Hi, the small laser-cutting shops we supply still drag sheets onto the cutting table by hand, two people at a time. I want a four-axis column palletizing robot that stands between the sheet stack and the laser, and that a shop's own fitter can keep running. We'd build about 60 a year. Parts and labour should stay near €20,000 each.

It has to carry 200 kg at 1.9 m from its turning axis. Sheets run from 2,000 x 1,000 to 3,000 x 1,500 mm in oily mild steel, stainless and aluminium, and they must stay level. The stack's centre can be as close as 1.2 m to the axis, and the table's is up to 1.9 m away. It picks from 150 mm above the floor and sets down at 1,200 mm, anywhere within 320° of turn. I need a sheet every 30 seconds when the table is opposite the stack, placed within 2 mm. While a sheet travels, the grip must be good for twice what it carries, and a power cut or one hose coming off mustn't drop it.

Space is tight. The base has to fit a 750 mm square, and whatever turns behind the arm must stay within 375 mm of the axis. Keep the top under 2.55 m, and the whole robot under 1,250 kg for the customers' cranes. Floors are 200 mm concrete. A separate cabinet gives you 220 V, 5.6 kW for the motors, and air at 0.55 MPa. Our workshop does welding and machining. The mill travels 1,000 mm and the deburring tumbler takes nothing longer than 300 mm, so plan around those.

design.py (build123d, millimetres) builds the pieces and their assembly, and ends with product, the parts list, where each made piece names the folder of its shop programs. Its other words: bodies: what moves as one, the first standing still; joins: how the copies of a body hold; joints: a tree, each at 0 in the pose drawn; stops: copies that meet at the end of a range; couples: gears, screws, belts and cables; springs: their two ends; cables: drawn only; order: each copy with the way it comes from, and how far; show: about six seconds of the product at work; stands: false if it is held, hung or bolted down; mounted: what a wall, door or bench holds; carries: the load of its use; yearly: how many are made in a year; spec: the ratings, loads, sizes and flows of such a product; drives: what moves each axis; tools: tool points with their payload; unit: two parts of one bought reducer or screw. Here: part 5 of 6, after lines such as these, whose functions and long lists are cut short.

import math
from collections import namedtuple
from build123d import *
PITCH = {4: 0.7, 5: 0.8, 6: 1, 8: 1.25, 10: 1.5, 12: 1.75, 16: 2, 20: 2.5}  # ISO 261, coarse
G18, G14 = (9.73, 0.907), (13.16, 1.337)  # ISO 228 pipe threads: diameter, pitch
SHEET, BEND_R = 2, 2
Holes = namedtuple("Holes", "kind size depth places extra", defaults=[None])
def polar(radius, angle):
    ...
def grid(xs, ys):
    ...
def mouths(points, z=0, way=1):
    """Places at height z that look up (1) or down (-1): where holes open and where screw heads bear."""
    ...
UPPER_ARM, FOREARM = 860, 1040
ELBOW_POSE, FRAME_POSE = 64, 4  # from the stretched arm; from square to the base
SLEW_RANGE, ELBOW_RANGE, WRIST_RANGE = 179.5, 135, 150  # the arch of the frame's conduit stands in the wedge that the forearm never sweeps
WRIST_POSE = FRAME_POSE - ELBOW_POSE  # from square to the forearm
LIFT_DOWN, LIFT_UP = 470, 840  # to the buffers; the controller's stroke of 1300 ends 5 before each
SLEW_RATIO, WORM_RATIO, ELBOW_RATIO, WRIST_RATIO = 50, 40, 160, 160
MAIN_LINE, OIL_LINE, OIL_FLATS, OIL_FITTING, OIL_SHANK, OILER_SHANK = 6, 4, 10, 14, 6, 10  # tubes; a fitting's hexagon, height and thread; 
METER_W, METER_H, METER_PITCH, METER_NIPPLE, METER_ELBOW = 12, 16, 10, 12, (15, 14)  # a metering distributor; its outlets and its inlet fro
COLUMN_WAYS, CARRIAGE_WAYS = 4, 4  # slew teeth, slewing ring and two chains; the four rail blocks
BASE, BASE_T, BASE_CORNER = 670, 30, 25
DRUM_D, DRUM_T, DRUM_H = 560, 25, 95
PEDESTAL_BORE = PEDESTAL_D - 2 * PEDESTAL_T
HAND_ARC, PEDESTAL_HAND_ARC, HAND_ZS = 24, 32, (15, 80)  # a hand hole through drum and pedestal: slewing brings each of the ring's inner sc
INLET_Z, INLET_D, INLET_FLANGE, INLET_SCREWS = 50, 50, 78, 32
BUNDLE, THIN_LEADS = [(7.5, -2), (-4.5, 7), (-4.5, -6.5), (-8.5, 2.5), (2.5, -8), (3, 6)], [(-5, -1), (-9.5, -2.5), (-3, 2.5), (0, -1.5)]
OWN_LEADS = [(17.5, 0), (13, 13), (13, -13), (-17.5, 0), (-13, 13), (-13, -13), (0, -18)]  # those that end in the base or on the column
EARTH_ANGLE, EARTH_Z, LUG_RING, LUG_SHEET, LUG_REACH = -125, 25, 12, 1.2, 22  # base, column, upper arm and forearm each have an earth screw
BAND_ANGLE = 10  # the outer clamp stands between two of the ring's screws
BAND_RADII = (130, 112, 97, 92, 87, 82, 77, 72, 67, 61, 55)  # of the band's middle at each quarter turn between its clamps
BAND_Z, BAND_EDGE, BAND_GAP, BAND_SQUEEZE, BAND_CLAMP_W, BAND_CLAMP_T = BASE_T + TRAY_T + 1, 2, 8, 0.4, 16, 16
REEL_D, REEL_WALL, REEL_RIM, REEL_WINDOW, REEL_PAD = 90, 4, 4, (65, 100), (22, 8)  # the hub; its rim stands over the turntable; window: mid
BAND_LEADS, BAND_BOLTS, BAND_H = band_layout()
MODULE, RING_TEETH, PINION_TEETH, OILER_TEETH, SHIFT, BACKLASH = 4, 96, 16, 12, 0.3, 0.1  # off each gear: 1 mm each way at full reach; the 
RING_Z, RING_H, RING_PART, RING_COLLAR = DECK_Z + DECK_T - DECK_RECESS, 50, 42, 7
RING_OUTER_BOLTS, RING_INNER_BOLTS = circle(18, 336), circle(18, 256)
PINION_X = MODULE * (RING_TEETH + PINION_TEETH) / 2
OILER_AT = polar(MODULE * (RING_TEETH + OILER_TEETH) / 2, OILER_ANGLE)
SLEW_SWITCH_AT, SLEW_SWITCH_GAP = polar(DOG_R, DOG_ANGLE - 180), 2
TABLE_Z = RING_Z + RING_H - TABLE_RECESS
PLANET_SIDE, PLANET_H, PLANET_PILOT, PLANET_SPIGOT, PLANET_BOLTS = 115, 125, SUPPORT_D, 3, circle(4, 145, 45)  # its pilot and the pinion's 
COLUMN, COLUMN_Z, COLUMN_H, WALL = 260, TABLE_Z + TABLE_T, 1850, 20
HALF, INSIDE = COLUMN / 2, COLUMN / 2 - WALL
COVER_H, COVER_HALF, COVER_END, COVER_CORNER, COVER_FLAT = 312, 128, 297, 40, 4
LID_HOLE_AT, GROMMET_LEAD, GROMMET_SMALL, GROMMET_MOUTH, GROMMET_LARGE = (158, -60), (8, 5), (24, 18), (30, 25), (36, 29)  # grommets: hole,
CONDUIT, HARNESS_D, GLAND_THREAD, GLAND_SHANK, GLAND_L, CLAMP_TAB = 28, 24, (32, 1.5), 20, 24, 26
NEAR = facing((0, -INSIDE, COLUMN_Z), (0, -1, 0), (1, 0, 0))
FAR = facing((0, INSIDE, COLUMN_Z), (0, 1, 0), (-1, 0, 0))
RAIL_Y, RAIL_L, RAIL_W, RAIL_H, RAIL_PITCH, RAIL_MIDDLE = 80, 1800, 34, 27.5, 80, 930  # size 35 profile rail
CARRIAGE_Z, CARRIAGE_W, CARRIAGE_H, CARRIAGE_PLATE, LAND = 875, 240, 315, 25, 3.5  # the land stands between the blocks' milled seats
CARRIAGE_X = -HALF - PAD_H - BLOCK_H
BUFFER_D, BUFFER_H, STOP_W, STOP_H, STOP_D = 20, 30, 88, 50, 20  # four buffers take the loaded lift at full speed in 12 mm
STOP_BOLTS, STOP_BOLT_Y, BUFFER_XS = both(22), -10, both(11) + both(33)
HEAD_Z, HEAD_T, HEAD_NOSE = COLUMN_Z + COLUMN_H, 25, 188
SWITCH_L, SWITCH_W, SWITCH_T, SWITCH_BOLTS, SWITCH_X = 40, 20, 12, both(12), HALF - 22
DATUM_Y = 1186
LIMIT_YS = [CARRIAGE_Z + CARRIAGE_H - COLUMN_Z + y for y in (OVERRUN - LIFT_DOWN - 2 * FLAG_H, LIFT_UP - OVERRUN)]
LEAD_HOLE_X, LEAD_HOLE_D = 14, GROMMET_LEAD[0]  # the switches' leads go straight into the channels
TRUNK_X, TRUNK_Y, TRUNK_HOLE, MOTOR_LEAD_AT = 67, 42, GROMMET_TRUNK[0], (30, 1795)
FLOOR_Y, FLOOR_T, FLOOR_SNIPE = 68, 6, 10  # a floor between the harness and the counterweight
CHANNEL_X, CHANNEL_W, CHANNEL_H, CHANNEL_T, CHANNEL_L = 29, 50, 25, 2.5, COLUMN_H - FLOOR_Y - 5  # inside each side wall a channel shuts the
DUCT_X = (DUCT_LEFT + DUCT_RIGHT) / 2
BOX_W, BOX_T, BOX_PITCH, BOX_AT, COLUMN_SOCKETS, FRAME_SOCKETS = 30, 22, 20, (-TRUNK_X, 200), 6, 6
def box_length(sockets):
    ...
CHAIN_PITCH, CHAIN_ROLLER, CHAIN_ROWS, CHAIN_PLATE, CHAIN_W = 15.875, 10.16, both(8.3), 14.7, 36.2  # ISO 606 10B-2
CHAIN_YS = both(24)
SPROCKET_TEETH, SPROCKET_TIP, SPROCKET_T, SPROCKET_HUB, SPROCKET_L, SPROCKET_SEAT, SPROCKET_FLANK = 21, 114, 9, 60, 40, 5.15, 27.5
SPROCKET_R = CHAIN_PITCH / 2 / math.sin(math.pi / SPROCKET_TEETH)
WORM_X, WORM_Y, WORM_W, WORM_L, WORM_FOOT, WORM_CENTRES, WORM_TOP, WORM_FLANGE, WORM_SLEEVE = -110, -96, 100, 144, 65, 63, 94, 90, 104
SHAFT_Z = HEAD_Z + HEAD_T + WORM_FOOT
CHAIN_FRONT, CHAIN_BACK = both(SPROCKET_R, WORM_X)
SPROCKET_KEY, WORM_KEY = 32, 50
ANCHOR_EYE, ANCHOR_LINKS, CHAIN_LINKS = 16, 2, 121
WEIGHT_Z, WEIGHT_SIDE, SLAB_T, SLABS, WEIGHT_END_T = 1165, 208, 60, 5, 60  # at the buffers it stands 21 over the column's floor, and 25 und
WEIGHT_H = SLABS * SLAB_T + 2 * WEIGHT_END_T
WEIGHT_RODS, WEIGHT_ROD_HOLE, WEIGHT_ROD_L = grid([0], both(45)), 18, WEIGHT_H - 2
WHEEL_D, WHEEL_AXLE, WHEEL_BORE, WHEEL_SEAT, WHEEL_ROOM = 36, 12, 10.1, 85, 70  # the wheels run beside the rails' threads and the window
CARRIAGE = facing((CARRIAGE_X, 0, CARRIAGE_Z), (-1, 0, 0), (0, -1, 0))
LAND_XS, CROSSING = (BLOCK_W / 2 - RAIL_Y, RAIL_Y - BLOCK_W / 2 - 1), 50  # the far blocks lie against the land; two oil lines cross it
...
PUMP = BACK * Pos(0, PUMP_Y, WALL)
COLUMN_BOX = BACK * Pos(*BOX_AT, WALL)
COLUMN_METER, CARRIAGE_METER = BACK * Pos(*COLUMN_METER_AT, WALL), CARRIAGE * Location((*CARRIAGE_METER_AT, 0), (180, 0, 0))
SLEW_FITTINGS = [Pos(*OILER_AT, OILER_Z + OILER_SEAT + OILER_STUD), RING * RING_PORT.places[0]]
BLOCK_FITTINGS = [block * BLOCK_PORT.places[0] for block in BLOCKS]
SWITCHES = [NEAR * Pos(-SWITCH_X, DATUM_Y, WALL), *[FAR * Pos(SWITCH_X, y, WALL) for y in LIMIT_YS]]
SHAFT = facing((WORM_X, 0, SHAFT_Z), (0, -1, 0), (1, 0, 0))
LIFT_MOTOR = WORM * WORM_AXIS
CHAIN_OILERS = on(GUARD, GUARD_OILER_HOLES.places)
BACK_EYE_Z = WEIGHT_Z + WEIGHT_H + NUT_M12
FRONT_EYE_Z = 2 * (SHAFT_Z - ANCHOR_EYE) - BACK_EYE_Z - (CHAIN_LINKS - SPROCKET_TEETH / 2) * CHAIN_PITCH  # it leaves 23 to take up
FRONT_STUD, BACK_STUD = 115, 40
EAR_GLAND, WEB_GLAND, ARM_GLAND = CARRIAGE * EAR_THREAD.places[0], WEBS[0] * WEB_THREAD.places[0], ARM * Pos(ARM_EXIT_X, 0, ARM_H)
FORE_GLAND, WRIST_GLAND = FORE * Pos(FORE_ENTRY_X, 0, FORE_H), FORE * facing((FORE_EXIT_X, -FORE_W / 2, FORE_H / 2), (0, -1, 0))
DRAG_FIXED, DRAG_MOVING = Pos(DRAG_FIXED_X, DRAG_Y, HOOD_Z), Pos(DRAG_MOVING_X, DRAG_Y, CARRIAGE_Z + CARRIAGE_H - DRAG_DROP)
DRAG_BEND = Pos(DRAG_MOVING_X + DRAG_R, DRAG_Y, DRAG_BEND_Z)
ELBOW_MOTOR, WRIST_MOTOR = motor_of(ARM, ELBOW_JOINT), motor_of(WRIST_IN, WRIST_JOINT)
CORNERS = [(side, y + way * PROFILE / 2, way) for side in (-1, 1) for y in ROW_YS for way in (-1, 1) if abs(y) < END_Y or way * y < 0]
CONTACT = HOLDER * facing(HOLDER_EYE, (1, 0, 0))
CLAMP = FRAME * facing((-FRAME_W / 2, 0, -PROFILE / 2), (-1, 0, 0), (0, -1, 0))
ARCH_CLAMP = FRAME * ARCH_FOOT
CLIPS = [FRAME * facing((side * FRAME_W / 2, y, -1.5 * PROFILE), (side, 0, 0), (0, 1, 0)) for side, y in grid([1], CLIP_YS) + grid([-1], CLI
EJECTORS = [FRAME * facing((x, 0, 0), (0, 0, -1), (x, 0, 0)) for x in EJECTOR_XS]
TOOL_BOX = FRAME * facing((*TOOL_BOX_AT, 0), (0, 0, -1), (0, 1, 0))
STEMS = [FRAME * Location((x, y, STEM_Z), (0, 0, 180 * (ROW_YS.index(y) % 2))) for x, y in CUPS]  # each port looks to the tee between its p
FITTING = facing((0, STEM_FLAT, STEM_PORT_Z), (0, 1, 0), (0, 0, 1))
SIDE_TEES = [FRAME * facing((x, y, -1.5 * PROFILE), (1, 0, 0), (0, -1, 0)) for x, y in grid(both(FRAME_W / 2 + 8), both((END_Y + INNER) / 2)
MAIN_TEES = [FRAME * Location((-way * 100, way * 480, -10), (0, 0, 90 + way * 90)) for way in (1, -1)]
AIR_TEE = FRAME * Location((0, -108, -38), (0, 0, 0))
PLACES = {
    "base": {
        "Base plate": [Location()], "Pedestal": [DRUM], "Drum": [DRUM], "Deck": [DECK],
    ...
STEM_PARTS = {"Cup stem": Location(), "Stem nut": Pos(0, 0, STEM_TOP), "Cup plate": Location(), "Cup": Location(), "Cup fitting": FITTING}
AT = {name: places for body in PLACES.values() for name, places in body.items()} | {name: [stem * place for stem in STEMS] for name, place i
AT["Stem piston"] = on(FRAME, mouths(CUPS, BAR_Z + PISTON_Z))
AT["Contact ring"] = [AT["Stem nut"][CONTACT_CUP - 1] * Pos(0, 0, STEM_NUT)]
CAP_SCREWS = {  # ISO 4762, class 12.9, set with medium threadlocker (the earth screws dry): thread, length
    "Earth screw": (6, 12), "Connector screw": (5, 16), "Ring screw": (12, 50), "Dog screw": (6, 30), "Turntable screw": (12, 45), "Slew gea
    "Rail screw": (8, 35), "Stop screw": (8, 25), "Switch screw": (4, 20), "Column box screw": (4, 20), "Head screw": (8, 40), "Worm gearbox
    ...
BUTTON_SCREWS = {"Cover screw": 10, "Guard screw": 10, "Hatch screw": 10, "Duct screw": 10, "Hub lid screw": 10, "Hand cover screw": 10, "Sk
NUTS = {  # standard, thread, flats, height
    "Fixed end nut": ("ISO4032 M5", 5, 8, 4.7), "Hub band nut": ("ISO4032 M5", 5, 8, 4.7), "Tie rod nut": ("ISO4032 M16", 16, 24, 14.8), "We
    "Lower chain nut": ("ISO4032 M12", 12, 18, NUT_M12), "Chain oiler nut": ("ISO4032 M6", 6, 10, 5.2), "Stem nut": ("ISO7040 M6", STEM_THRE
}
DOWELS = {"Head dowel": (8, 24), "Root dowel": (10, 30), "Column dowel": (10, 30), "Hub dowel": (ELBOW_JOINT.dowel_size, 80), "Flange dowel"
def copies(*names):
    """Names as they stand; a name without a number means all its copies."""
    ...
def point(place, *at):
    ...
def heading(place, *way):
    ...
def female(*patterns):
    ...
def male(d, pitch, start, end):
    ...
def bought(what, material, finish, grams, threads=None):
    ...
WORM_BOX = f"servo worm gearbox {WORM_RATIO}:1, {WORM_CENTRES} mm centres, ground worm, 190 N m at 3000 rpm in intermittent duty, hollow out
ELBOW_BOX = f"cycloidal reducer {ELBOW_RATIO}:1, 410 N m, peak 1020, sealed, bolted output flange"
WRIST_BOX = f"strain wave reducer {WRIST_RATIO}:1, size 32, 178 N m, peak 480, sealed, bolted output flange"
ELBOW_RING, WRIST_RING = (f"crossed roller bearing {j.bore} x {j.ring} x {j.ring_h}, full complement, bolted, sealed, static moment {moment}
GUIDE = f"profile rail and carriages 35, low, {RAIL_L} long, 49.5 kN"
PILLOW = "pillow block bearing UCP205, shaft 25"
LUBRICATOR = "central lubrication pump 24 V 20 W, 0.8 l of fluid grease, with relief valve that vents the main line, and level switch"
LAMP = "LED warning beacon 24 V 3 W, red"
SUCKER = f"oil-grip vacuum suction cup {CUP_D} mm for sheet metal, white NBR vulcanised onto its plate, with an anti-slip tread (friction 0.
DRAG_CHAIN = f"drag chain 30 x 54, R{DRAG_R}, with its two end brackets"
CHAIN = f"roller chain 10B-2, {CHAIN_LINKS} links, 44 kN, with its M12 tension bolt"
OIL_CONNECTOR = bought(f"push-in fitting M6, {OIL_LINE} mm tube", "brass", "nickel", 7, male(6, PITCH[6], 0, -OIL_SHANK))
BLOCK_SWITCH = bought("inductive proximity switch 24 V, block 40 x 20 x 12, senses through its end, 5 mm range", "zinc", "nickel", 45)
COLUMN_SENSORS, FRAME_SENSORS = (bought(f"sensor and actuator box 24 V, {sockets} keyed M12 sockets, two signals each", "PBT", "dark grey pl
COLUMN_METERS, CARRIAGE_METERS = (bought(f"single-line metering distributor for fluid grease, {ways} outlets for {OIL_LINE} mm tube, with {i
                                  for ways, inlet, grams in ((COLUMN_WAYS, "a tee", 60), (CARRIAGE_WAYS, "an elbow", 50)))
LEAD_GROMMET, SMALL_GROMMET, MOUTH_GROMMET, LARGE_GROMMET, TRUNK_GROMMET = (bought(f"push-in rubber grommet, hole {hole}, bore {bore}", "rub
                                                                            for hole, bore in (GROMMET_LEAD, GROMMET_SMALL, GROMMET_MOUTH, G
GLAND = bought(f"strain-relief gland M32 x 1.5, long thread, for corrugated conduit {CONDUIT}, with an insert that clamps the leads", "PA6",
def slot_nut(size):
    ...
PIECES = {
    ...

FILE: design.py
    "Slew switch": bought("inductive proximity switch 24 V, M12 x 1, 4 mm range", "brass", "nickel", 30, male(12, 1, 0, SLEW_SWITCH_TIP)),
    "Rail": bought(GUIDE, "bearing steel", "#77797c steel", 11300), "Rail block": bought(GUIDE, "bearing steel", "ground steel", 1450, female(BLOCK_THREADS, BLOCK_PORT)),
    "Buffer": bought(f"polyurethane buffer {BUFFER_D} x {BUFFER_H}, 90 Shore A, M6 stud", "polyurethane", "black rubber", 18, male(6, 1, 0, -12)),
    "Lift switch": BLOCK_SWITCH,
    "Contact switch": bought("inductive proximity switch 24 V, M12 x 1, flush, 4 mm range", "brass", "nickel", 30, male(SENSOR_D, 1, SENSOR_NOSE - SENSOR_L, SENSOR_NOSE)),
    "Switch nut": bought("thin nut M12 x 1 for a proximity switch", "brass", "nickel", 4, female(Holes("tap through", SENSOR_D, SENSOR_NUT[1], mouths([(0, 0)], SENSOR_NUT[1]), 1))),
    "Column sensor box": COLUMN_SENSORS, "Frame sensor box": FRAME_SENSORS, "Column distributor": COLUMN_METERS, "Carriage distributor": CARRIAGE_METERS,
    "Slew oil fitting": OIL_CONNECTOR, "Block oil fitting": OIL_CONNECTOR, "Chain oiler": bought(f"bulkhead oil nozzle M6, {OIL_LINE} mm tube", "brass", "nickel", 8, male(6, PITCH[6], 0, -OILER_SHANK)),
    "Worm gearbox case": bought(WORM_BOX, "aluminium", "#7d7f82 paint", 4200, female(WORM_FOOT_THREADS, WORM_MOTOR_THREADS)), "Worm gearbox cover": bought(WORM_BOX, "aluminium", "aluminium", 130),
    "Worm gearbox seal": bought(WORM_BOX, "rubber", "black rubber", 12), "Worm gearbox plug": bought(WORM_BOX, "steel", "zinc steel", 4), "Worm gearbox cover screw": bought(WORM_BOX, "steel", "blackened steel", 1.3),
    "Worm gearbox worm": bought(WORM_BOX, "alloy steel", "steel", 650), "Worm gearbox wheel": bought(WORM_BOX, "bronze", "bronze", 1900),
    "Pillow block housing": bought(PILLOW, "cast iron", "#2f5a48 paint", 650), "Pillow block ring": bought(PILLOW, "bearing steel", "steel", 150),
    "Sprocket key": bought(f"parallel key DIN6885 A 8 x 7 x {SPROCKET_KEY}", "steel", "steel", 13), "Wheel key": bought(f"parallel key DIN6885 A 8 x 7 x {WORM_KEY}", "steel", "steel", 21),
    "Carriage chain end": bought(CHAIN, "steel", "steel", 240, male(12, PITCH[12], 0, -FRONT_STUD)),  # the bolt and its first links; the run adds 3.5 kg
    "Weight chain end": bought("M12 tension bolt with connecting links for roller chain 10B-2", "steel", "steel", 170, male(12, PITCH[12], 0, -BACK_STUD)),
    "Tie rod": {"bought": f"ROD M16x{WEIGHT_ROD_L}"}, "Wheel screw": bought(f"shoulder screw 10 x {WHEEL_AXLE}, M8, ISO 7379, 12.9", "alloy steel 12.9", "blackened steel", 22, male(8, PITCH[8], 0, -13)),
    "Pump head": bought(LUBRICATOR, "aluminium", "#16305e paint", 1500), "Pump tank": bought(LUBRICATOR, "PC", "clear", 150), "Pump cap": bought(LUBRICATOR, "PP", "#d8123c plastic", 12),
    "Drag chain fixed end": bought(DRAG_CHAIN, "PA6", "black plastic", 150), "Drag chain bend": bought(DRAG_CHAIN, "PA6", "black plastic", 300),
    "Drag chain moving end": bought(DRAG_CHAIN, "PA6", "black plastic", 450, female(DRAG_MOVING_THREADS)),
    "Pedestal grommet": TRUNK_GROMMET, "Harness grommet": TRUNK_GROMMET, "Switch grommet": LEAD_GROMMET, "Beacon grommet": LEAD_GROMMET,
    "Column grommet": SMALL_GROMMET, "Arm lead grommet": SMALL_GROMMET, "Forearm lead grommet": SMALL_GROMMET, "Arm conduit grommet": LARGE_GROMMET, "Hood grommet": MOUTH_GROMMET,
    "Elbow bearing outer": bought(ELBOW_RING, "bearing steel", "steel", 2700), "Elbow bearing inner": bought(ELBOW_RING, "bearing steel", "steel", 2400),
    "Wrist bearing outer": bought(WRIST_RING, "bearing steel", "steel", 1000), "Wrist bearing inner": bought(WRIST_RING, "bearing steel", "steel", 950),
    "Elbow gearhead case": bought(ELBOW_BOX, "steel", "steel", 4600, female(gearhead_holes(ELBOW_JOINT)[1])),
    "Elbow gearhead output": bought(ELBOW_BOX, "alloy steel", "steel", 2600, female(output_holes(ELBOW_JOINT)[0])), "Elbow gearhead input": bought(ELBOW_BOX, "alloy steel", "steel", 1400),
    "Wrist gearhead case": bought(WRIST_BOX, "steel", "steel", 1700, female(gearhead_holes(WRIST_JOINT)[1])),
    "Wrist gearhead output": bought(WRIST_BOX, "alloy steel", "steel", 700, female(output_holes(WRIST_JOINT)[0])), "Wrist gearhead input": bought(WRIST_BOX, "alloy steel", "steel", 300),
    "Beacon base": bought(LAMP, "ABS", "#cfc6b8 plastic", 110), "Beacon lens": bought(LAMP, "PC", "#b5101f plastic", 70),
    "End cap": bought("end cap for 40 x 80 profile", "PA6", "black plastic", 14), "Corner bracket": bought("die-cast corner bracket 40 x 40, slot 8", "aluminium", "aluminium", 45),
    "Bracket nut": slot_nut(8), "Plate nut": slot_nut(8), "Bar nut": slot_nut(8), "Contact nut": slot_nut(4), "Clamp nut": slot_nut(6),
    "Bush nut": bought("union nut DIN 3870 S16, M24 x 1.5", "steel", "zinc steel", 55, female(Holes("tap", BUSH_THREAD[0], UNION_DEPTH, mouths([(0, 0)], 0, -1), BUSH_THREAD[1]))),
    "Conduit gland": GLAND, "Arm conduit gland": GLAND,
    "Harness clamp": bought(f"rubber-lined P-clip {HARNESS_D} for an M6 screw", "steel", "zinc steel", 22), "Harness spacer": bought(f"spacer tube {POST_D} x {POST_H} for an M6 screw", "steel", "zinc steel", 16),
    "Conduit clamp": bought(f"P-clip {CONDUIT} for an M6 screw", "steel", "zinc steel", 25), "Tube clip": bought("snap-in clip for profile slot 8, two tubes of 8", "PA6", "white plastic", 3),
    "Cup plate": bought(SUCKER, "aluminium", "aluminium", 95, male(*G14, 0, 8.5)), "Cup": bought(SUCKER, "rubber NBR", "#e4e3dc rubber", 225),
    "Cup fitting": bought("push-in elbow G1/8, 8 mm tube, with a flow valve that shuts off a leaking cup", "brass", "nickel", 18, male(*G18, 0, -6)), "Tee": bought("push-in tee, 8 mm tube", "PBT", "white plastic", 12),
    "Air tee": bought("push-in reducing tee, 10 mm tube to two of 8", "PBT", "white plastic", 14),
    "Ejector": bought("compact vacuum ejector, -90 kPa at 0.55 MPa, with normally open 24 V supply valve, blow-off valve, check valve and vacuum switch; one M12 lead for the valves and one for the switch", "aluminium", "dark grey plastic", 330),
    **{name: {"bought": f"ISO4762 M{size}x{length}"} for name, (size, length) in CAP_SCREWS.items()},
    **{name: {"bought": f"ISO7380 M5x{length}"} for name, length in BUTTON_SCREWS.items()},
    **{name: {"bought": nut[0]} for name, nut in NUTS.items()},
    **{name: {"bought": f"ISO2338 {size}x{length}"} for name, (size, length) in DOWELS.items()},
}

# ---------------------------------------------------------------- cables, hoses and chains
# Supply: the cabinet (220 V, 32 A breaker; four servo drives, each with its breaker; 24 V 10 A supply with fused outputs; PLC; safety relay) stands apart, and all leads end at the base connector.
#   Earth: base, column, upper arm and forearm each have a core of 4 mm2 from the connector to their own screw, on bare metal.
#   Slew and lift servo: own drive, 220 V, 12 A (limited to 24 A), 4 x 1.5 mm2 and a 24 V 1 A brake pair in a lead of 10; encoder, 5 V 0.2 A, in a lead of 6.
#   Elbow servo: own drive, 6 A (limited to 15 A), 4 x 0.75 mm2 and brake pair in a lead of 8; wrist servo: 4 A (limited to 8 A), 4 x 0.5 mm2 and brake pair in a lead of 7; each encoder in a lead of 6.
#   Column sensor box: 24 V 2 A, five inputs and one output, in a lead of 7. Its sockets: three lift switches, the slew switch, the pump (a 1 A output and the level switch), and a capped spare.
#   Frame sensor box: 24 V 1 A, four outputs and three inputs, in a lead of 7. Its sockets: for each ejector one for its two valves and one for its vacuum switch, the contact switch, and a capped spare.
#   Beacon: a PLC output, 24 V 0.2 A, in a lead of 4. All leads of the harness are drag-chain types for a radius of 5 diameters.
#   Air: 0.55 MPa from a receiver with check valve and pressure switch at the cabinet, in a tube of 10 to the two ejectors, which draw on when the power fails.
#   The vacuum switches let the lift go at -82 kPa: 1191 N on a cup, 3.3 times the 360 N that an outer one carries as the lift stops with 200 kg.
#   A cup that leaks is shut off by its flow valve, and the other seven carry 458 N at most (a factor of 2.6). Each ejector serves two cups at one end and the two diagonally opposite:
#   if a tube is pulled, the other circuit keeps the sheet level with 566 N on its outer cups (2.1, and 2.3 at -90 kPa). Its switch then stops the turning axes, and the lift creeps down.
#   The drives watch speed and range by their encoders. Past a limit switch the lift or the slew may only creep.
#   Empty, slew, elbow and wrist reach or lose their full speeds in 0.6 s, which asks 370 N m of the elbow.
#   While a vacuum switch is on, the slew is held to 30 degrees a second, and elbow and wrist to 20; they ramp in 1.8 s, and stop in 0.8 s. With all three moving at once,
#   200 kg and the worst pose, a ramp asks 375 N m of the elbow and 133 of the wrist, and a stop 800 and 300; the cups need a friction of less than 0.10 and 0.19.
#   The cabinet's stop button and a request to open the fence's gate brake on these ramps, then remove the torque and drop the four brakes; the vacuum stays on. Only then does the gate unlock.
HERE = Location()


def via(body, place, *points):
    return [[body, point(place, *at), heading(place, *way)] for at, way in points]


def strand(way, u, v):
    """One lead of a bundle, u and v off the bundle's middle."""
    across, out = Vector(1, 0, 0), []
    for body, at, ahead in way:
        ahead = Vector(*ahead)
        across = (across - ahead * across.dot(ahead)).normalized() if not out else across.rotate(Axis((0, 0, 0), turn), angle) if (turn := last.cross(ahead)).length > 1e-6 and (angle := last.get_angle(ahead)) else across
        out.append([body, [round(c, 2) for c in Vector(*at) + across * u + ahead.cross(across) * v], list(ahead)])
        last = ahead
    return out


def cable(d, *ways, finish="black rubber"):
    return {"d": d, "finish": finish, "through": [p for way in ways for p in way]}


def plug(body, place, servo, k):
    return via(body, place, (servo_plugs(servo)[k], (-1, 0, 0)))


X, Y, Z, LEFT, FORTH, FALL = (1, 0, 0), (0, 1, 0), (0, 0, 1), (-1, 0, 0), (0, -1, 0), (0, 0, -1)
INLET_Y, INLET_HEIGHT, FOOT_Z = DRUM_T + 4 - DRUM_D / 2, BASE_T + INLET_Z, COLUMN_Z + TRUNK_Y
INLET_WAY = via("base", HERE, ((0, INLET_Y, INLET_HEIGHT), Y), ((0, -PEDESTAL_BORE / 2 + 4, INLET_HEIGHT), Y))
TRUNK = via("column", HERE, ((0, 0, TABLE_Z + 5), Z))
CLIP_Y = -HALF - POST_H - SHEET - HARNESS_D / 2
TO_DUCT = via("column", HERE, ((44, -52, FOOT_Z), (0.6, -0.8, 0)), ((TRUNK_X, -INSIDE, FOOT_Z), FORTH), ((TRUNK_X, -HALF - 3, FOOT_Z + 2), (0, -1, 0.2)), ((DUCT_X, CLIP_Y, 340), Z),
              *[((x, CLIP_Y, z), Z) for x, z, _ in HARNESS_CLIPS[:2]], ((DUCT_X, CLIP_Y, 1090), Z), ((DUCT_X + 20, CLIP_Y, 1180), Z), ((52, CLIP_Y, 1224), LEFT), ((DRAG_FIXED_X, CLIP_Y, HARNESS_CLIPS[2][1] + 10), FALL))
FIXED_RUN = via("column", DRAG_FIXED, ((0, 0, 0), FALL), ((0, 0, -100), FALL)) + via("drag chain bend", DRAG_BEND, ((DRAG_R, 0, 0), FALL))
BEND_RUN = via("drag chain bend", DRAG_BEND, *[((polar(DRAG_R - 3, a)[0], 0, polar(DRAG_R - 3, a)[1]), (polar(1, a - 90)[0], 0, polar(1, a - 90)[1])) for a in (-45, -90, -135)])
MOVING_RUN = via("drag chain bend", DRAG_BEND, ((-DRAG_R, 0, 0), Z)) + via("upper arm", DRAG_MOVING, ((0, 0, -300), Z))
OUT_OF_GLAND, INTO_GLAND = (((0, 0, 4), Z), ((0, 0, GLAND_L), Z)), (((0, 0, GLAND_L), FALL), ((0, 0, 4), FALL))
GLAND_FOOT = (0, 0, -GLAND_SHANK)
ROOT_HOSE = via("upper arm", EAR_GLAND, *OUT_OF_GLAND) + via("upper arm", HERE, ((-282, -160, 984), (0, 0.1, -1))) + via("upper arm", WEB_GLAND, *INTO_GLAND)
IN_ARM = via("upper arm", WEB_GLAND, (GLAND_FOOT, FALL)) + via("upper arm", ARM, ((ARM_ENTRY_X, 0, -4), Z), ((ARM_ENTRY_X, 0, ARM_T), Z), ((ARM_ENTRY_X - 55, 0, 62), LEFT), ((ARM_EXIT_X + 80, 0, 55), LEFT))
ELBOW_HOSE = (via("upper arm", ARM_GLAND, *OUT_OF_GLAND) + via("upper arm", ARM, ((92, -22, 244), (-0.75, -0.2, 0.6)))
              + via("forearm", FORE, ((62, -28, 384), (0.75, -0.65, -0.05)), ((182, -78, 262), (0.05, 0, -1))) + via("forearm", FORE_GLAND, *INTO_GLAND))
IN_FOREARM = via("forearm", FORE_GLAND, (GLAND_FOOT, FALL)) + via("forearm", FORE, ((FORE_ENTRY_X + 48, 0, 32), X), ((FORE_EXIT_X - 110, 0, 40), X))
ON_CLAMP = CONDUIT / 2 + SHEET
WRIST_HOSE = (via("forearm", WRIST_GLAND, *OUT_OF_GLAND)
              + via("forearm", FORE, ((FORE_EXIT_X - 120, -360, 0), (0, -1, -0.2)), ((FORE_EXIT_X - 15, -462, -16), X))  # 1000 mm of slack wrap the tool flange one way, and fold under the forearm the other
              + via("frame", FRAME, ((-190, 340, TOOL_T + ON_CLAMP), (0.4, -0.9, 0))) + via("frame", ARCH_CLAMP, *[((0, y, ON_CLAMP), FORTH) for y in (8, -8)])
              + via("frame", FRAME, ((-182, -4, 40), (-1, -0.2, 0.55)), ((-255, -3, 80), LEFT)) + via("frame", CLAMP, *[((0, y, ON_CLAMP), FORTH) for y in (20, -45)]))
ARM_WAY = TRUNK + TO_DUCT + FIXED_RUN + BEND_RUN + MOVING_RUN + via("upper arm", DRAG_MOVING, ((0, 0, -180), Z)) + via("upper arm", EAR_GLAND, (GLAND_FOOT, Z)) + ROOT_HOSE + IN_ARM
FORE_WAY = ARM_WAY + via("upper arm", ARM_GLAND, (GLAND_FOOT, Z)) + ELBOW_HOSE + IN_FOREARM
FRAME_WAY = FORE_WAY + via("forearm", WRIST_GLAND, (GLAND_FOOT, Z)) + WRIST_HOSE + via("frame", FRAME, ((-RAIL_X, 0, -105), X), ((-INNER, 0, -102), X))
TO_COVER = via("column", HERE, ((55, -45, FOOT_Z), (0.8, -0.6, 0)), ((INSIDE, -TRUNK_X, FOOT_Z), X), ((HALF + 4, -TRUNK_X, FOOT_Z), X))
CHANNEL_Y, CHANNEL_FOOT = INSIDE - CHANNEL_H / 2 + 1, COLUMN_Z + FLOOR_Y + 10
CHAIN_TOP = ANCHOR_EYE + ANCHOR_LINKS * CHAIN_PITCH
EARTH_GREEN = "#7fae1f plastic"
EJECTOR_SOCKETS, CONTACT_SOCKET = ((0, 1), (5, 4)), 2  # of the frame's box: each ejector's valves, then its vacuum switch


def harness(name, way, place, *onward, **finish):
    """One lead of the harness: from the connector into the band, through both its clamps, up the hub and along its way."""
    d, z = BAND_LEADS[name][0], BAND_Z + BAND_LEADS[name][1]
    fan = via("base", HERE, ((*polar(116, -62), (3 * INLET_HEIGHT + z) / 4), (1, 0.3, (z - INLET_HEIGHT) / 150)), ((*polar((PEDESTAL_BORE - d) / 2, BAND_ANGLE), z), polar(1, BAND_ANGLE + 90)))
    spiral = [via("base" if k < 8 else "column", HERE, ((*polar(r, 90 * k), z), polar(1, 90 * k + 93))) for k, r in enumerate(BAND_RADII, 1)]
    inward = via("column", HERE, *[(((REEL_D + d) / 2, y, z), Y) for y in (0, 12)], ((16, 40, z + 2), (-1, -0.1, 0.15)), ((-16, 18, z + 22), (-0.3, -0.7, 0.7)))
    return cable(d, strand(INLET_WAY, *place), fan, *spiral, inward, strand(way, *place), *onward, **finish)


def box_socket(body, place, sockets, k, way=FALL):
    return via(body, place, ((0, BOX_PITCH * (k - (sockets - 1) / 2), BOX_T), way))


def channel(side, x, low, high):
    """Straight along a lead channel, from the height low to high, x off its middle."""
    return via("column", HERE, *[((CHANNEL_X + x, side * CHANNEL_Y, z), (0, 0, high - low)) for z in (low, high)])


def earth_end(body, k):
    return via(body, EARTH_LUGS[k], ((LUG_REACH, 0, 3.5), LEFT))


def oil_line(body, place, ways, k, *way):
    return cable(OIL_LINE, via(body, place, (meter_outlet(ways, k), LEFT)), *way, finish="clear")


def oil_end(body, fitting):
    return via(body, fitting, ((0, 0, OIL_FITTING), FALL))


def oil_inlet(body, place):
    return via(body, place, ((*METER_ELBOW, METER_H / 2), FORTH))


def into_column(k):
    """An oil line from the distributor to the back wall's grommet, and through it."""
    y = 5 * k - 10 - TRUNK_X
    return via("column", HERE, ((142 + 4 * k, 10, 400 - 50 * (k == COLUMN_WAYS)), (0, -0.7 - (k == COLUMN_WAYS), -1)), ((170, y + 10, FOOT_Z + 14), (0, -0.5, -1)), ((HALF + 4, y, FOOT_Z - 16), LEFT), ((INSIDE, y, FOOT_Z - 16), LEFT))


def switch_lead(wall_place, switch, height, side, k):
    """From a lift switch through the wall, down its channel, and to the sensor box."""
    x, y, depth = -side * LEAD_HOLE_X, 6 * k - 6 - TRUNK_X, -12 - 5 * (k == 2)
    return cable(3, via("column", switch, ((-side * SWITCH_L / 2, 0, SWITCH_T / 2), (-side, 0, 0))),
                 via("column", wall_place, ((x + side * 12, height, WALL + 12), (-side, 0, 0)), ((x, height, WALL + 2), FALL), ((x, height, 0), FALL), ((x, height - 14, depth), FORTH), ((x, FLOOR_Y + 6, depth), FORTH)),
                 via("column", HERE, ((42, side * 72, FOOT_Z + 10), (1, -side, 0)), ((INSIDE, y, FOOT_Z + 17), X), ((HALF + 4, y, FOOT_Z + 17), X), ((176, y - 16, 335), Z)),
                 box_socket("column", COLUMN_BOX, COLUMN_SOCKETS, k), finish="#ecebe8 plastic")

def cup_tube(k):
    side, row = divmod(k, 4)
    tee, end = SIDE_TEES[2 * side + row // 2], 1 if row % 2 == 0 else -1
    return cable(8, via("frame", tee, ((end * TEE_ARM, 0, 0), (end, 0, 0)), ((end * 130, CLIP_SEAT[0], (2 * side - 1) * (CLIP_SEAT[1] - 8)), (end, 0, 0))), via(f"cup {k + 1}", STEMS[k] * FITTING, ((ELBOW_FITTING[0], 0, ELBOW_FITTING[1]), LEFT)), finish="black plastic")


def branch_tube(k):
    """From a main tee to a side tee. Those to the right cross over along the rail, so each circuit has a diagonal."""
    side, half = divmod(k, 2)
    way, end = 2 * side - 1, 2 * half - 1
    x, z = FRAME_W / 2 + CLIP_SEAT[1], end * CLIP_SEAT[0] - 1.5 * PROFILE
    onward = [((298, end * 345, -100), (0.6, -0.8 * end, 0)), *[((x, y, z), (0, -end, 0)) for y in (end * 215, -end * 215)], ((x + 2, -end * 355, -122), (0, -end, 0))] if side else [((way * 280, end * 415, -118), (way, -0.3 * end, 0))]
    return cable(8, via("frame", MAIN_TEES[1 - half], ((-end * way * TEE_ARM, 0, 0), (-end * way, 0, 0))), via("frame", FRAME, ((way * 205, end * 460, -8), (way, -0.2 * end, -0.3)), ((way * 250, end * 435, -80), (0.3 * way, -0.3 * end, -1)), *onward),
                 via("frame", SIDE_TEES[k ^ side], ((0, TEE_ARM, 0), FORTH)), finish="black plastic")


CABLES = [
    cable(42, via("base", INLET, ((0, 0, 24), Z)), via("base", HERE, ((95, -368, 23), (0.9, -0.35, -0.15)), ((230, -385, 21), X), ((318, -360, 21), (1, 0.3, 0)))),  # conduit from the cabinet
    cable(4, strand(INLET_WAY, *OWN_LEADS[5]), via("base", HERE, ((-34, -122, 98), (-1, 0, 0.7)), ((-64, -119, 106), (-1, 0.2, -0.4))), earth_end("base", 0), finish=EARTH_GREEN),
    harness("column earth", TRUNK, OWN_LEADS[6], strand(TRUNK + TO_COVER, -12, 1)[1:], via("column", HERE, ((150, -30, 295), (0, 1, 0.3))), earth_end("column", 1), finish=EARTH_GREEN),
    harness("arm earth", ARM_WAY, THIN_LEADS[1], via("upper arm", ARM, *[((ARM_LEAD_AT[0] + 2, ARM_LEAD_AT[1] + 6, z), Z) for z in (ARM_H - ARM_T, ARM_H + 4)], ((ARM_LEAD_AT[0] + 18, ARM_EARTH_AT[1], ARM_H + 18), X)),
          earth_end("upper arm", 2), finish=EARTH_GREEN),
    harness("forearm earth", FORE_WAY, THIN_LEADS[2], via("forearm", FORE, ((FORE_LEAD_X - 45, -4, 44), X), *[((FORE_LEAD_X + 6, 0, z), Z) for z in (FORE_H - FORE_T, FORE_H + 4)], ((FORE_LEAD_X + 10, -18, FORE_H + 20), FORTH)),
          earth_end("forearm", 3), finish=EARTH_GREEN),
    *[harness(name, TRUNK, OWN_LEADS[k], strand(TRUNK + TO_COVER, *off)[1:], via("column", HERE, ((184, -100, 330), Z), ((PINION_X - 20 * k, -114, 440 + 42 * k), Z)), plug("column", SLEW_MOTOR, SLEW_SERVO, k))
      for k, (name, off) in enumerate((("slew motor", (8, 0)), ("slew encoder", (-3, 7))))],
    harness("column box", TRUNK, OWN_LEADS[2], strand(TRUNK + TO_COVER, -5, -6)[1:], via("column", HERE, ((164, BOX_AT[0], 308), Z)), via("column", COLUMN_BOX, ((0, -box_length(COLUMN_SOCKETS) / 2, 7), Y))),
    harness("lift motor", TRUNK, OWN_LEADS[3], via("column", HERE, ((18, -55, FOOT_Z - 8), (0.3, -1, 0))), channel(-1, 0, CHANNEL_FOOT, COLUMN_Z + MOTOR_LEAD_AT[1] - 35),
          via("column", NEAR, ((MOTOR_LEAD_AT[0], MOTOR_LEAD_AT[1] - 2, 6), (0, 0.3, 1)), ((*MOTOR_LEAD_AT, WALL + 2), (-0.1, 0.2, 1))),
          via("column", HERE, ((-16, -168, 2088), (-0.1, 0, 1)), ((32, -138, 2126), (1, 0.55, 0))), plug("column", LIFT_MOTOR, LARGE_SERVO, 0)),
    harness("lift encoder", TRUNK, OWN_LEADS[4], via("column", HERE, ((32, -55, FOOT_Z - 16), (0.3, -1, 0))), channel(-1, 12, CHANNEL_FOOT, HEAD_Z + HEAD_T + 3), via("column", HEAD, ((85, -85, 58), (1, 0, 0.1))),
          plug("column", LIFT_MOTOR, LARGE_SERVO, 1), finish="#4f9a3c plastic"),
    *[harness(name, ARM_WAY, BUNDLE[k], via("upper arm", ARM, ((ARM_LEAD_AT[0] + 8 * k - 4, ARM_LEAD_AT[1], ARM_H - ARM_T), Z), ((ARM_LEAD_AT[0] + 8 * k - 4, ARM_LEAD_AT[1], ARM_H + 6), Z)), plug("upper arm", ELBOW_MOTOR, ELBOW_SERVO, k))
      for k, name in enumerate(("elbow motor", "elbow encoder"))],
    *[harness(name, FORE_WAY, BUNDLE[2 + k], via("forearm", FORE, ((FORE_LEAD_X - 55, 8 * k - 4, 36), X), ((FORE_LEAD_X, 8 * k - 4, FORE_H - FORE_T), Z), ((FORE_LEAD_X, 8 * k - 4, FORE_H + 6), Z)), plug("forearm", WRIST_MOTOR, WRIST_SERVO, k))
      for k, name in enumerate(("wrist motor", "wrist encoder"))],
    harness("beacon", FORE_WAY, THIN_LEADS[0], via("forearm", FORE, ((BEACON_X - 40, 0, 44), X), ((BEACON_X, 0, FORE_H - FORE_T), Z), ((BEACON_X, 0, FORE_H + 8), Z))),
    harness("frame box", FRAME_WAY, BUNDLE[4], via("frame", FRAME, ((-95, 85, -50), (0.1, 0.4, 1))), via("frame", TOOL_BOX, ((0, -box_length(FRAME_SOCKETS) / 2, 7), Y))),
    harness("air", FRAME_WAY, BUNDLE[5], via("frame", FRAME, ((-45, -10, -80), (1, -0.2, 0.6))), via("frame", AIR_TEE, ((0, TEE_ARM, 0), FORTH)), finish="black plastic"),
    *[cable(CONDUIT, hose, finish="black plastic") for hose in (ROOT_HOSE, ELBOW_HOSE, WRIST_HOSE)],  # corrugated conduits
    cable(18, via("forearm", FORE, ((FORE_LEAD_X, 0, FORE_H), Z), ((FOREARM - WRIST_SERVO.side / 2 - WRIST_SERVO.plug - 2, 0, 162), (1, 0, 0.2))), finish="black plastic"),
    *[cable(38, [[body, [at[0], at[1] + y, at[2]], way] for body, at, way in run], finish="black plastic") for run in (FIXED_RUN[1:], MOVING_RUN) for y in (-12, 0, 12)],  # the drag chain's straight runs
    *[cable(7, via("upper arm", HERE, ((CHAIN_FRONT, y, FRONT_EYE_Z + CHAIN_TOP), Z)), via("column", HERE, ((CHAIN_FRONT, y, SHAFT_Z), Z)),
            via("column", HERE, ((WORM_X, y, SHAFT_Z + SPROCKET_R), X)), via("column", HERE, ((CHAIN_BACK, y, SHAFT_Z), FALL)),
            via("counterweight", HERE, ((CHAIN_BACK, y, BACK_EYE_Z + CHAIN_TOP), FALL)), finish="blackened steel") for y in (a + b for a, b in grid(CHAIN_YS, (-16.5, 0, 16.5)))],  # the runs of the two roller chains, as their rows of link plates
    switch_lead(NEAR, SWITCHES[0], DATUM_Y, -1, 0), *[switch_lead(FAR, SWITCHES[1 + k], y, 1, 1 + k) for k, y in enumerate(LIMIT_YS)],
    cable(4, via("column", HERE, ((*SLEW_SWITCH_AT, COLUMN_Z + 30), Z), ((200, -88, 400), (-0.5, 0, 1))), box_socket("column", COLUMN_BOX, COLUMN_SOCKETS, 3)),
    cable(5, via("column", PUMP, ((-71, -PUMP_DECK[1] / 2, 30), FORTH), ((-72, -78, 30), FORTH)), via("column", COVER, ((LID_HOLE_AT[0], LID_HOLE_AT[1] - 4, COVER_H + 6), FALL), ((LID_HOLE_AT[0], LID_HOLE_AT[1] - 4, COVER_H - 8), FALL),
          ((178, BOX_AT[0] - 6, COVER_H - 52), FALL)), box_socket("column", COLUMN_BOX, COLUMN_SOCKETS, 4)),
    cable(MAIN_LINE, via("column", PUMP, ((-71, -PUMP_DECK[1] / 2, 42), FORTH), ((-72, -78, 38), FORTH)), via("column", COVER, *[((LID_HOLE_AT[0] + 3, LID_HOLE_AT[1] + 2, COVER_H + z), FALL) for z in (6, -8)], ((150, 20, 272), (0, 1, -0.2))),
          oil_inlet("column", COLUMN_METER), finish="black plastic"),
    oil_line("column", COLUMN_METER, COLUMN_WAYS, 0, via("column", HERE, ((150, 42, 360), (0.5, 0.3, -1)), ((*OILER_AT, 290), FALL)), oil_end("column", SLEW_FITTINGS[0])),
    oil_line("column", COLUMN_METER, COLUMN_WAYS, 1, into_column(1), via("column", HERE, ((50, -5, 262), (-0.8, 0.6, -0.2)), ((8, 26, 215), (-0.1, 0, -1)), ((0, REEL_D / 2, RING_Z + RING_H / 2), Y)), oil_end("column", SLEW_FITTINGS[1])),
    *[oil_line("column", COLUMN_METER, COLUMN_WAYS, 2 + k, into_column(2 + k), via("column", HERE, ((62, 20, FOOT_Z - 16), (-0.3, 1, 0))), channel(1, 6 + 6 * k, CHANNEL_FOOT, HEAD_Z + HEAD_T + 3),
               via("column", HERE, ((30, y + 30, SHAFT_Z - 8), (-0.6, -0.8, 0.2))), oil_end("column", oiler)) for k, (y, oiler) in enumerate(zip(CHAIN_YS, CHAIN_OILERS))],
    cable(MAIN_LINE, via("column", COLUMN_METER, ((METER_ELBOW[0], -METER_ELBOW[1], METER_H / 2), FORTH)), into_column(4), strand(ARM_WAY, *THIN_LEADS[3])[2:len(TRUNK + TO_DUCT + FIXED_RUN + BEND_RUN) + 1],
          via("upper arm", HERE, ((CARRIAGE_X + METER_H / 2, -CARRIAGE_METER_AT[0] - METER_ELBOW[0], CARRIAGE_Z - 10), Z)), oil_inlet("upper arm", CARRIAGE_METER), finish="black plastic"),  # from the tee
    *[oil_line("upper arm", CARRIAGE_METER, CARRIAGE_WAYS, k, via("upper arm", CARRIAGE, *[((x, CARRIAGE_H / 2 - meter_outlet(CARRIAGE_WAYS, k)[1], -2.3), LEFT) for x in LAND_XS[::-1] if block < 2]), oil_end("upper arm", BLOCK_FITTINGS[block]))
      for k, block in enumerate((3, 1, 0, 2))],
    *[cable(8, via("frame", AIR_TEE, ((way * TEE_ARM, 0, 0), (way, 0, 0))), via("frame", FRAME, *between), via("frame", ejector, ((0, -46, 38), Y)), finish="black plastic")
      for way, ejector, between in zip((-1, 1), EJECTORS, ([((-68, -110, -38), LEFT), ((-108, -70, -38), Y)], [((62, -66, -48), Y), ((36, 64, -72), Y), ((72, 106, -56), (1, 0, 0.4)), ((108, 68, -38), FORTH)]))],
    *[cable(8, via("frame", ejector, ((0, 46, 38), Y)), via("frame", FRAME, ((way * 108, -way * INNER, -98), (0, -way, 0))), via("frame", tee, ((0, TEE_ARM, 0), FORTH)), finish="black plastic")
      for way, ejector, tee in zip((-1, 1), EJECTORS, MAIN_TEES)],
    *[branch_tube(k) for k in range(4)], *[cup_tube(k) for k in range(len(CUPS))],
    *[cable(4, box_socket("frame", TOOL_BOX, FRAME_SOCKETS, socket, Z), via("frame", ejector * Pos(*at), ((-10, 0, 0), X), ((0, 0, 0), X)))
      for ejector, sockets in zip(EJECTORS, EJECTOR_SOCKETS) for socket, at in zip(sockets, EJECTOR_PLUGS)],
    cable(4, box_socket("frame", TOOL_BOX, FRAME_SOCKETS, CONTACT_SOCKET, Z),
          via("frame", FRAME, ((-60, 122, -78), (-1, 0, -0.4)), ((-INNER, 118, -92), LEFT), ((-RAIL_X - 12, 110, -92), LEFT), ((-FRAME_W / 2 - 7, 114, -76), Z), ((-FRAME_W / 2 - 5, 150, -PROFILE / 2), Y), ((-FRAME_W / 2 - 5, 480, -PROFILE / 2), Y)),
          via("frame", CONTACT, ((0, 0, SENSOR_NOSE - SENSOR_L), Z))),
]


# ---------------------------------------------------------------- order of assembly
def put(way, travel, *names):
    return {"put": copies(*names), "from": list(way), "travel": travel}


def first(*names):
    return {"put": copies(*names)}


def along(name, travel, way=Z, only=None):
    """Each copy comes in along its own axis; those that share a direction go in one step."""
    steps = {}
    for k, (copy, place) in enumerate(zip(copies(name), AT[name])):
        if only is None or k in only:
            steps.setdefault(tuple(v + 0 for v in heading(place, *way)), []).append(copy)
    return [put(direction, travel, *together) for direction, together in steps.items()]


def screws(*names):
    return [step for name in names for step in along(name, (CAP_SCREWS[name][1] if name in CAP_SCREWS else BUTTON_SCREWS[name]) + 16)]


def group(name, way, travel, *steps):
    return [{"group": name, "steps": list(steps)}, {"put": ["@" + name], "from": list(way), "travel": travel}]


def through_hand_hole(copy, x, y):
    """An inner screw of the slewing ring comes in upright by the hand hole, and round the cable hub."""
    under, hole = BASE_T + HAND_ZS[0] + 4 - (RING_Z + RING_H - RING_PART), (0, RING_INNER_BOLTS[0][0])
    way = [(x, y), *[(math.copysign(REEL_D + 10, x), 0)] * (y < -1), hole, (0, DRUM_D / 2 + 40)]
    return {"put": [copy], "path": [[0, 0, under], *[[round(b[0] - a[0], 2), round(b[1] - a[1], 2), 0] for a, b in zip(way, way[1:])]]}


def joint_steps(name):
    """The reducer first; then the shim, ground to the measured gap; the ring centres on the reducer's spigot before its screws go in."""
    return [put(Z, 170, f"{name} gearhead case", f"{name} gearhead output", f"{name} gearhead input"), *screws(f"{name} gearhead screw"),
            put(FALL, 40, f"{name} shim"), put(FALL, 40, f"{name} bearing outer", f"{name} bearing inner"), *screws(f"{name} bearing screw"),
            put(Z, 40, f"{name} motor plate"), *screws(f"{name} plate screw"), put(Z, 60, f"{name} motor case", f"{name} motor rotor"), put(Z, 160, f"{name} motor screw")]


FRAME_X, FRAME_Y = heading(FRAME, *X), heading(FRAME, *Y)
CROSS_NUTS = [[f"Bracket nut-{2 * k + 1 + (side * way > 0)}" for k, (side, at, way) in enumerate(CORNERS) if abs(at - y) < PROFILE] for y in ROW_YS]
RAIL_NUTS = [[f"Bracket nut-{2 * k + 2 - (side * way > 0)}" for k, (side, at, way) in enumerate(CORNERS) if side == which] for which in (-1, 1)]
CROSS_NUTS.append(copies("Plate nut")[:-4])
FRAME_STEPS = [
    first("Frame rail-1"), put(FRAME_Y, FRAME_L, *RAIL_NUTS[0], *copies("Bar nut")[:4], "Contact nut", "Clamp nut"), put(FRAME_X, 30, "Cross member"), put(FRAME_X, CROSS_L, *sum(CROSS_NUTS, [])),
    *[step for k in (1, 2) for step in group(f"short member {k}", Z, 90, first(f"Short member-{k}"), put(FRAME_Y, SHORT_L, f"Plate nut-{7 + 2 * k}", f"Plate nut-{8 + 2 * k}"))],
    put(FRAME_X, 30, "Frame rail-2"), put(FRAME_Y, FRAME_L, *RAIL_NUTS[1], *copies("Bar nut")[4:]), put(Z, 90, "Corner bracket"), *[{"put": step["put"], "path": [[40 * v for v in step["from"]], [0, 0, -60]]} for step in screws("Bracket screw")], *along("End cap", 20),
    *along("Contact bracket", 10), *screws("Contact screw"),
    put(Z, 30, "Tool plate"), *screws("Plate screw"), *along("Conduit clamp", 10), *screws("Clamp screw"), *along("Tube clip", 12), put(FALL, 30, "Cup bar"), *screws("Bar screw"),
    put(FALL, 30, "Stem bush"), put(Z, LOAD_FITTED + 10, "Load spring"), put(Z, 60, "Stem piston"), put(Z, 25, "Bush nut"), put(FALL, 30, "Stem spring"), put(FALL, 145, "Cup stem"), put(Z, 20, "Stem nut"),
    *along("Contact switch", SENSOR_L, FALL), *along("Switch nut", SENSOR_L), put(Z, 40, "Contact ring"), put(FALL, 20, "Cup plate", "Cup"), *along("Cup fitting", 12),
    put(FALL, 90, "Ejector", "Frame sensor box"), *screws("Ejector screw", "Frame box screw"), put(FALL, 100, "Tee", "Air tee"),
]
ORDER = [
    first("Base plate"), put(Z, 30, "Pedestal"), put(Z, 110, "Base rib"), put(Z, 140, "Drum"), put(Z, 30, "Deck"),
    put(Z, 120, "Base gusset"), put(Z, 130, "Cable tray"), *screws("Tray screw"), *along("Pedestal grommet", 20), *along("Base connector", 40), *screws("Connector screw"), *along("Earth lug", 10), *screws("Earth screw"),
    *along("Band clamp", 10), *screws("Band screw"), put(Z, 30, "Slew dog"), *screws("Dog screw"), put(Z, 30, "Slewing ring outer", "Slewing ring inner"), *screws("Ring screw"), *along("Slew oil fitting", 10, only=(1,)),
    *group("cable hub", Z, 180, first("Cable hub"), *along("Hub band clamp", 10), *screws("Hub band screw"), *along("Hub band nut", 10)),
    *group("column", Z, 80, first("Column near side"), put(Y, 30, "Lead channel-1"), put(Y, 30, "Column front", "Column back"), put(Y, 230, "Column floor"),
           *group("far side", Y, 40, first("Column far side"), put(FORTH, 30, "Lead channel-2")), put(LEFT, 10, "Lower rail pad", "Upper rail pad"), put(X, 30, *copies("Cleat")[:4]), put(FORTH, 30, *copies("Cleat")[4:]),
           put(FALL, 20, "Column dowel"), put(FALL, 30, "Turntable"), *screws("Column screw"), put(FALL, 30, "Skirt"), put(Z, 60, "Skirt screw"),
           *along("Harness grommet", 12), put(X, 10, "Column sensor box", "Column distributor", "Column earth lug"), *screws("Column box screw", "Column distributor screw", "Column earth screw"),
           *group("slew gearbox", Z, 90, first("Slew gearbox case", "Slew gearbox output", "Slew gearbox input"),
                  *group("pinion", FALL, 60, first("Pinion"), put(Z, 30, "Pinion bearing outer", "Pinion bearing inner")), put(FALL, 30, "Pinion cap"), *screws("Pinion screw")),
           put(Z, PLANET_H + 30, "Slew gearbox screw"), put(FALL, 30, "Oiler gear"), put(FALL, 80, "Oiler axle"), *along("Slew oil fitting", 10, only=(0,))),
    *[through_hand_hole(copy, *at) for copy, at in zip(copies("Turntable screw"), RING_INNER_BOLTS)], put(Y, 10, "Hand cover"), *screws("Hand cover screw"),
    put(Z, 60, "Slew motor case", "Slew motor rotor"), *screws("Slew motor screw"), put(Z, 60, "Slew switch"), *along("Switch grommet", 12),
    put(LEFT, 20, "Rail"), *screws("Rail screw"), put(Z, 1200, "Rail block"), *along("Block oil fitting", 10), put(LEFT, 40, "Stop block"), *screws("Stop screw"), *along("Buffer", 20), *along("Lift switch", 10), *screws("Switch screw"),
    *group("counterweight", Z, 1000, first("Weight end-1"), *[put(Z, 20, slab) for slab in copies("Weight slab")], put(Z, 20, "Weight end-2"), put(Z, WEIGHT_ROD_L, "Tie rod"), *along("Tie rod nut", 30),
           *along("Guide wheel", 30), *along("Wheel screw", 40), put(Z, 10, "Weight chain nut"), put(Z, 50, "Weight chain end")),
    *group("carriage", LEFT, 60, first("Carriage plate"), put(X, 10, "Chain lug", "Drag chain moving end", "Carriage distributor"), *[put(X, 10, flag) for flag in copies("Switch flag")],
           *screws("Lug screw", "Flag screw", "Moving end screw", "Carriage distributor screw"), put(LEFT, 20, "Root dowel")),
    *screws("Block screw"), put(Z, 330, "Carriage chain end"), put(FALL, 40, "Upper chain nut"), put(FALL, 30, "Lower chain nut"), put(Z, 20, "Head dowel"),
    *group("head", Z, 30, first("Head plate"), put(Z, 20, "Riser"),
           *group("shaft line", Z, 30, first("Head shaft"), put(X, 10, "Sprocket key"), put(FORTH, 150, "Sprocket-2"), put(Y, 80, "Sprocket-1"), put(X, 10, "Wheel key"),
                  put(FORTH, 110, "Worm gearbox case", "Worm gearbox cover", "Worm gearbox cover screw", "Worm gearbox seal", "Worm gearbox plug", "Worm gearbox worm", "Worm gearbox wheel"), put(Y, 40, "Pillow block housing", "Pillow block ring"), *along("Shaft cap", 10), *screws("Shaft screw")),
           *screws("Worm gearbox screw", "Pillow block screw")),
    *screws("Head screw"), *along("Column grommet", 12, only=(0, 1, 2)), put(X, 50, "Lift motor case", "Lift motor rotor"), *screws("Lift motor screw"),
    *group("guard", Z, 140, first("Chain guard"), *along("Chain oiler", 15), *along("Chain oiler nut", 15)), *screws("Guard screw"),
    *group("upper arm", LEFT, 30, first("Root plate"), put(LEFT, 20, "Arm bottom"), put(Z, 100, "Arm side"), put(Z, 20, "Arm top"), put(LEFT, 50, "Elbow housing"), put(FALL, 20, "Arm web"),
           *joint_steps("Elbow"), *along("Arm conduit grommet", 12), *along("Arm conduit gland", GLAND_SHANK + 4, only=(2,)), *along("Arm lead grommet", 12), put(Z, 10, "Arm earth lug"), *screws("Arm earth screw")),
    *screws("Root screw"), *along("Arm conduit gland", GLAND_SHANK + 4, only=(0, 1)),
    *group("forearm", FALL, 50, first("Forearm bottom"), put(Z, 20, "Forearm near side", "Forearm far side"), put(Z, 20, "Forearm top"), put(heading(FORE, *LEFT), 50, "Forearm hub"), put(heading(FORE, *X), 50, "Wrist housing"),
           put(Z, 30, "Hub dowel"), put(Z, 70, "Elbow flange"), *joint_steps("Wrist"),
           *group("tool flange", FALL, 40, first("Tool flange"), put(Z, 20, "Flange dowel"), put(FALL, 20, "Tool dowel")), *screws("Flange screw"), put(Z, 10, "Forearm earth lug"), *screws("Forearm earth screw"),
           *along("Conduit gland", GLAND_SHANK + 4), *along("Forearm lead grommet", 12), *along("Beacon grommet", 12), put(Z, 20, "Beacon base", "Beacon lens"), *screws("Beacon screw")),
    *screws("Hub screw"), put(FALL, 10, "Hub lid"), *screws("Hub lid screw"),
    *group("frame", FALL, 30, *FRAME_STEPS), *screws("Tool screw"),
    put(FORTH, 10, "Harness spacer"), put(FORTH, 10, "Harness clamp"), *screws("Harness screw"),
    *group("duct", FORTH, 80, first("Cable duct"), put(Y, 80, "Duct hood"), put(Z, 12, "Hood grommet"), put(FALL, 10, "Drag chain fixed end"), *screws("Fixed end screw"), put(Z, 12, "Fixed end nut")), *screws("Duct screw"),
    put(FORTH, 80, "Drag chain bend"),
    *group("slew cover", X, 180, first("Slew cover"), put(Z, 10, "Slew cover lid"), *along("Column grommet", 12, only=(3,))), *screws("Cover screw"),
    put(X, 10, "Hatch", "Rating plate"), *screws("Hatch screw"), put(X, 20, "Pump head", "Pump tank", "Pump cap"), *screws("Pump screw"),
]


# ---------------------------------------------------------------- joins and joints
def joined(how, *pairs):
    return [[a, b, how] for one, other in pairs for a in copies(one) for b in copies(other)]


def hinge(name, base, moves, place, **more):
    return {"name": name, "type": "hinge", "on": base, "moves": moves, "at": point(place, 0, 0, 0), "axis": heading(place, *Z), **more}


def slide(name, base, moves, place, low, high):
    return {"name": name, "type": "slide", "on": base, "moves": moves, "at": point(place, 0, 0, 0), "axis": list(Z), "range": [low, high]}


WALLS = ("Column front", "Column back", "Column near side", "Column far side")
FOREARM_PLATES = ("Forearm top", "Forearm bottom", "Forearm near side", "Forearm far side")
JOINS = [
    *joined("weld", ("Pedestal", "Base plate"), ("Pedestal", "Deck"), ("Drum", "Base plate"), ("Drum", "Deck"), ("Base rib", "Base plate"), ("Base rib", "Pedestal"), ("Base rib", "Drum"),
            ("Base gusset", "Base plate"), ("Base gusset", "Drum"),  # MAG; seams are drawn without their beads
            *grid(WALLS, ["Column floor"]), ("Lead channel-1", "Column near side"), ("Lead channel-2", "Column far side"), ("Lower rail pad", "Column front"), ("Upper rail pad", "Column front"),
            *grid(WALLS[:2], WALLS[2:]), *grid(("Cleat-1", "Cleat-2", "Cleat-5", "Cleat-6", "Cleat-7"), ["Column near side"]), *grid(("Cleat-3", "Cleat-4"), ["Column far side"]),
            *grid(("Arm top", "Arm bottom", "Arm side"), ("Root plate", "Elbow housing")), *grid(("Arm top", "Arm bottom"), ["Arm side"]), *grid(("Arm bottom", "Root plate"), ["Arm web"]),
            *grid(FOREARM_PLATES, ("Forearm hub", "Wrist housing")), *grid(FOREARM_PLATES[:2], FOREARM_PLATES[2:])),
    *joined("weld", ("Slew cover", "Slew cover lid"), ("Cable duct", "Duct hood")),  # TIG
    *joined("glue", ("Rating plate", "Column back")),
    *joined("glue", *zip(copies("Cup"), copies("Cup plate"))),  # the cups come with their rubber bonded to the plate
    *joined("snap", *[(f"Tube clip-{k + 1}", f"Frame rail-{1 + (k < len(CLIP_YS))}") for k in range(len(CLIPS))]),
    *joined("press", ("Head dowel-1", "Column near side"), ("Head dowel-2", "Column far side"), ("Column dowel-1", "Column near side"), ("Column dowel-2", "Column far side"),
            ("Pinion bearing inner", "Pinion"), ("Flange dowel", "Tool flange"),
            ("Root dowel", "Carriage plate"), ("Hub dowel", "Forearm hub"), ("Tool dowel", "Tool flange"), ("Pedestal grommet", "Pedestal"), ("Beacon grommet", "Forearm top"),
            ("Harness grommet-1", "Column near side"), ("Harness grommet-2", "Column back"), ("Switch grommet-1", "Column near side"), ("Switch grommet-2", "Column far side"), ("Switch grommet-3", "Column far side"),
            ("Column grommet-1", "Column near side"), ("Column grommet-2", "Head plate"), ("Column grommet-3", "Head plate"),
            ("Column grommet-4", "Slew cover lid"), ("Hood grommet", "Duct hood"), ("Arm conduit grommet", "Arm bottom"), ("Arm lead grommet", "Arm top"),
            ("Forearm lead grommet", "Forearm top"), *[(f"End cap-{k + 1}", f"Frame rail-{k // 2 + 1}") for k in range(4)]),
]
CUP_NUMBERS = range(1, len(CUPS) + 1)
SHAFT_TURN = 360 / (SPROCKET_TEETH * CHAIN_PITCH)  # degrees for each mm of lift

product = {
    "name": "Four-axis column robot with suction frame",
    "yearly": 60,
    "pieces": PIECES,
    "bodies": {body: copies(*names) for body, names in PLACES.items()} | {f"hanger {k}": [f"Stem piston-{k}"] for k in CUP_NUMBERS}
    | {f"cup {k}": [f"{name}-{k}" for name in STEM_PARTS] + copies("Contact ring") * (k == CONTACT_CUP) for k in CUP_NUMBERS},
    "joins": JOINS,

    "joints": [
        hinge("slew", "base", "column", RING * Pos(0, 0, RING_H / 2), range=[-SLEW_RANGE, SLEW_RANGE]),
        slide("lift", "column", "upper arm", Pos(-HALF - RAIL_H / 2, 0, CARRIAGE_Z + CARRIAGE_H / 2), -LIFT_DOWN, LIFT_UP),
        hinge("elbow", "upper arm", "forearm", ARM * Pos(0, 0, ELBOW_JOINT.ring_h / 2), range=[-ELBOW_RANGE - ELBOW_POSE, ELBOW_RANGE - ELBOW_POSE]),
        hinge("wrist", "forearm", "frame", WRIST * Pos(0, 0, WRIST_JOINT.ring_h / 2), range=[-WRIST_RANGE - WRIST_POSE, WRIST_RANGE - WRIST_POSE]),
        hinge("slew pinion", "column", "slew pinion", PLANET), hinge("slew rotor", "column", "slew rotor", SLEW_MOTOR), hinge("oiler", "column", "oiler", AT["Oiler gear"][0]),
        hinge("head shaft", "column", "head shaft", SHAFT), hinge("lift rotor", "column", "lift rotor", LIFT_MOTOR),
        slide("counterweight", "column", "counterweight", Pos(0, 0, WEIGHT_Z + WEIGHT_H / 2), -LIFT_UP, LIFT_DOWN),
        slide("drag chain bend", "column", "drag chain bend", DRAG_BEND, -LIFT_DOWN / 2, LIFT_UP / 2),  # the links roll through the bend, which hangs in its two runs
        hinge("elbow rotor", "upper arm", "elbow rotor", ELBOW_MOTOR), hinge("wrist rotor", "forearm", "wrist rotor", WRIST_MOTOR),
        *[slide(f"hanger {k}", "frame", f"hanger {k}", AT["Stem piston"][k - 1], -CUP_SINK, 0) for k in CUP_NUMBERS],
        *[slide(f"cup {k}", f"hanger {k}", f"cup {k}", AT["Stem bush"][k - 1], 0, CUP_STROKE) for k in CUP_NUMBERS],
    ],
    "stops": [{"joint": "lift", "at": at, "between": ["Chain lug-1", buffer]} for at, buffer in zip((-LIFT_DOWN, LIFT_UP), copies("Buffer")[::len(BUFFER_XS)])]
    + [{"joint": f"{joint} {k}", "at": at, "between": [f"{one}-{k}", f"{other}-{k}"]} for k in CUP_NUMBERS for joint, at, one, other in
       (("hanger", 0, "Stem piston", "Bush nut"), ("hanger", -CUP_SINK, "Stem piston", "Stem bush"), ("cup", 0, "Stem nut", "Stem piston"), ("cup", CUP_STROKE, "Cup stem", "Stem bush"))],
    "couples": [
        {"follows": "slew pinion", "drive": "slew", "ratio": RING_TEETH / PINION_TEETH, "between": ["Pinion-1", "Slewing ring outer-1"]},
        {"follows": "oiler", "drive": "slew", "ratio": RING_TEETH / OILER_TEETH, "between": ["Oiler gear-1", "Slewing ring outer-1"]},
        {"follows": "slew rotor", "drive": "slew pinion", "ratio": SLEW_RATIO, "between": ["Slew gearbox input-1", "Slew gearbox output-1"], "unit": True},
        {"follows": "head shaft", "drive": "lift", "ratio": -SHAFT_TURN, "cable": True},  # two open roller chains on sprockets
        {"follows": "lift rotor", "drive": "head shaft", "ratio": WORM_RATIO, "between": ["Worm gearbox worm-1", "Worm gearbox wheel-1"], "unit": True},
        {"follows": "counterweight", "drive": "lift", "ratio": -1, "cable": True},  # on the same chains
        {"follows": "drag chain bend", "drive": "lift", "ratio": 0.5, "cable": True},  # by the drag chain's own links
        {"follows": "elbow rotor", "drive": "elbow", "ratio": -ELBOW_RATIO, "between": ["Elbow gearhead input-1", "Elbow gearhead output-1"], "unit": True},
        {"follows": "wrist rotor", "drive": "wrist", "ratio": -WRIST_RATIO, "between": ["Wrist gearhead input-1", "Wrist gearhead output-1"], "unit": True},
    ],
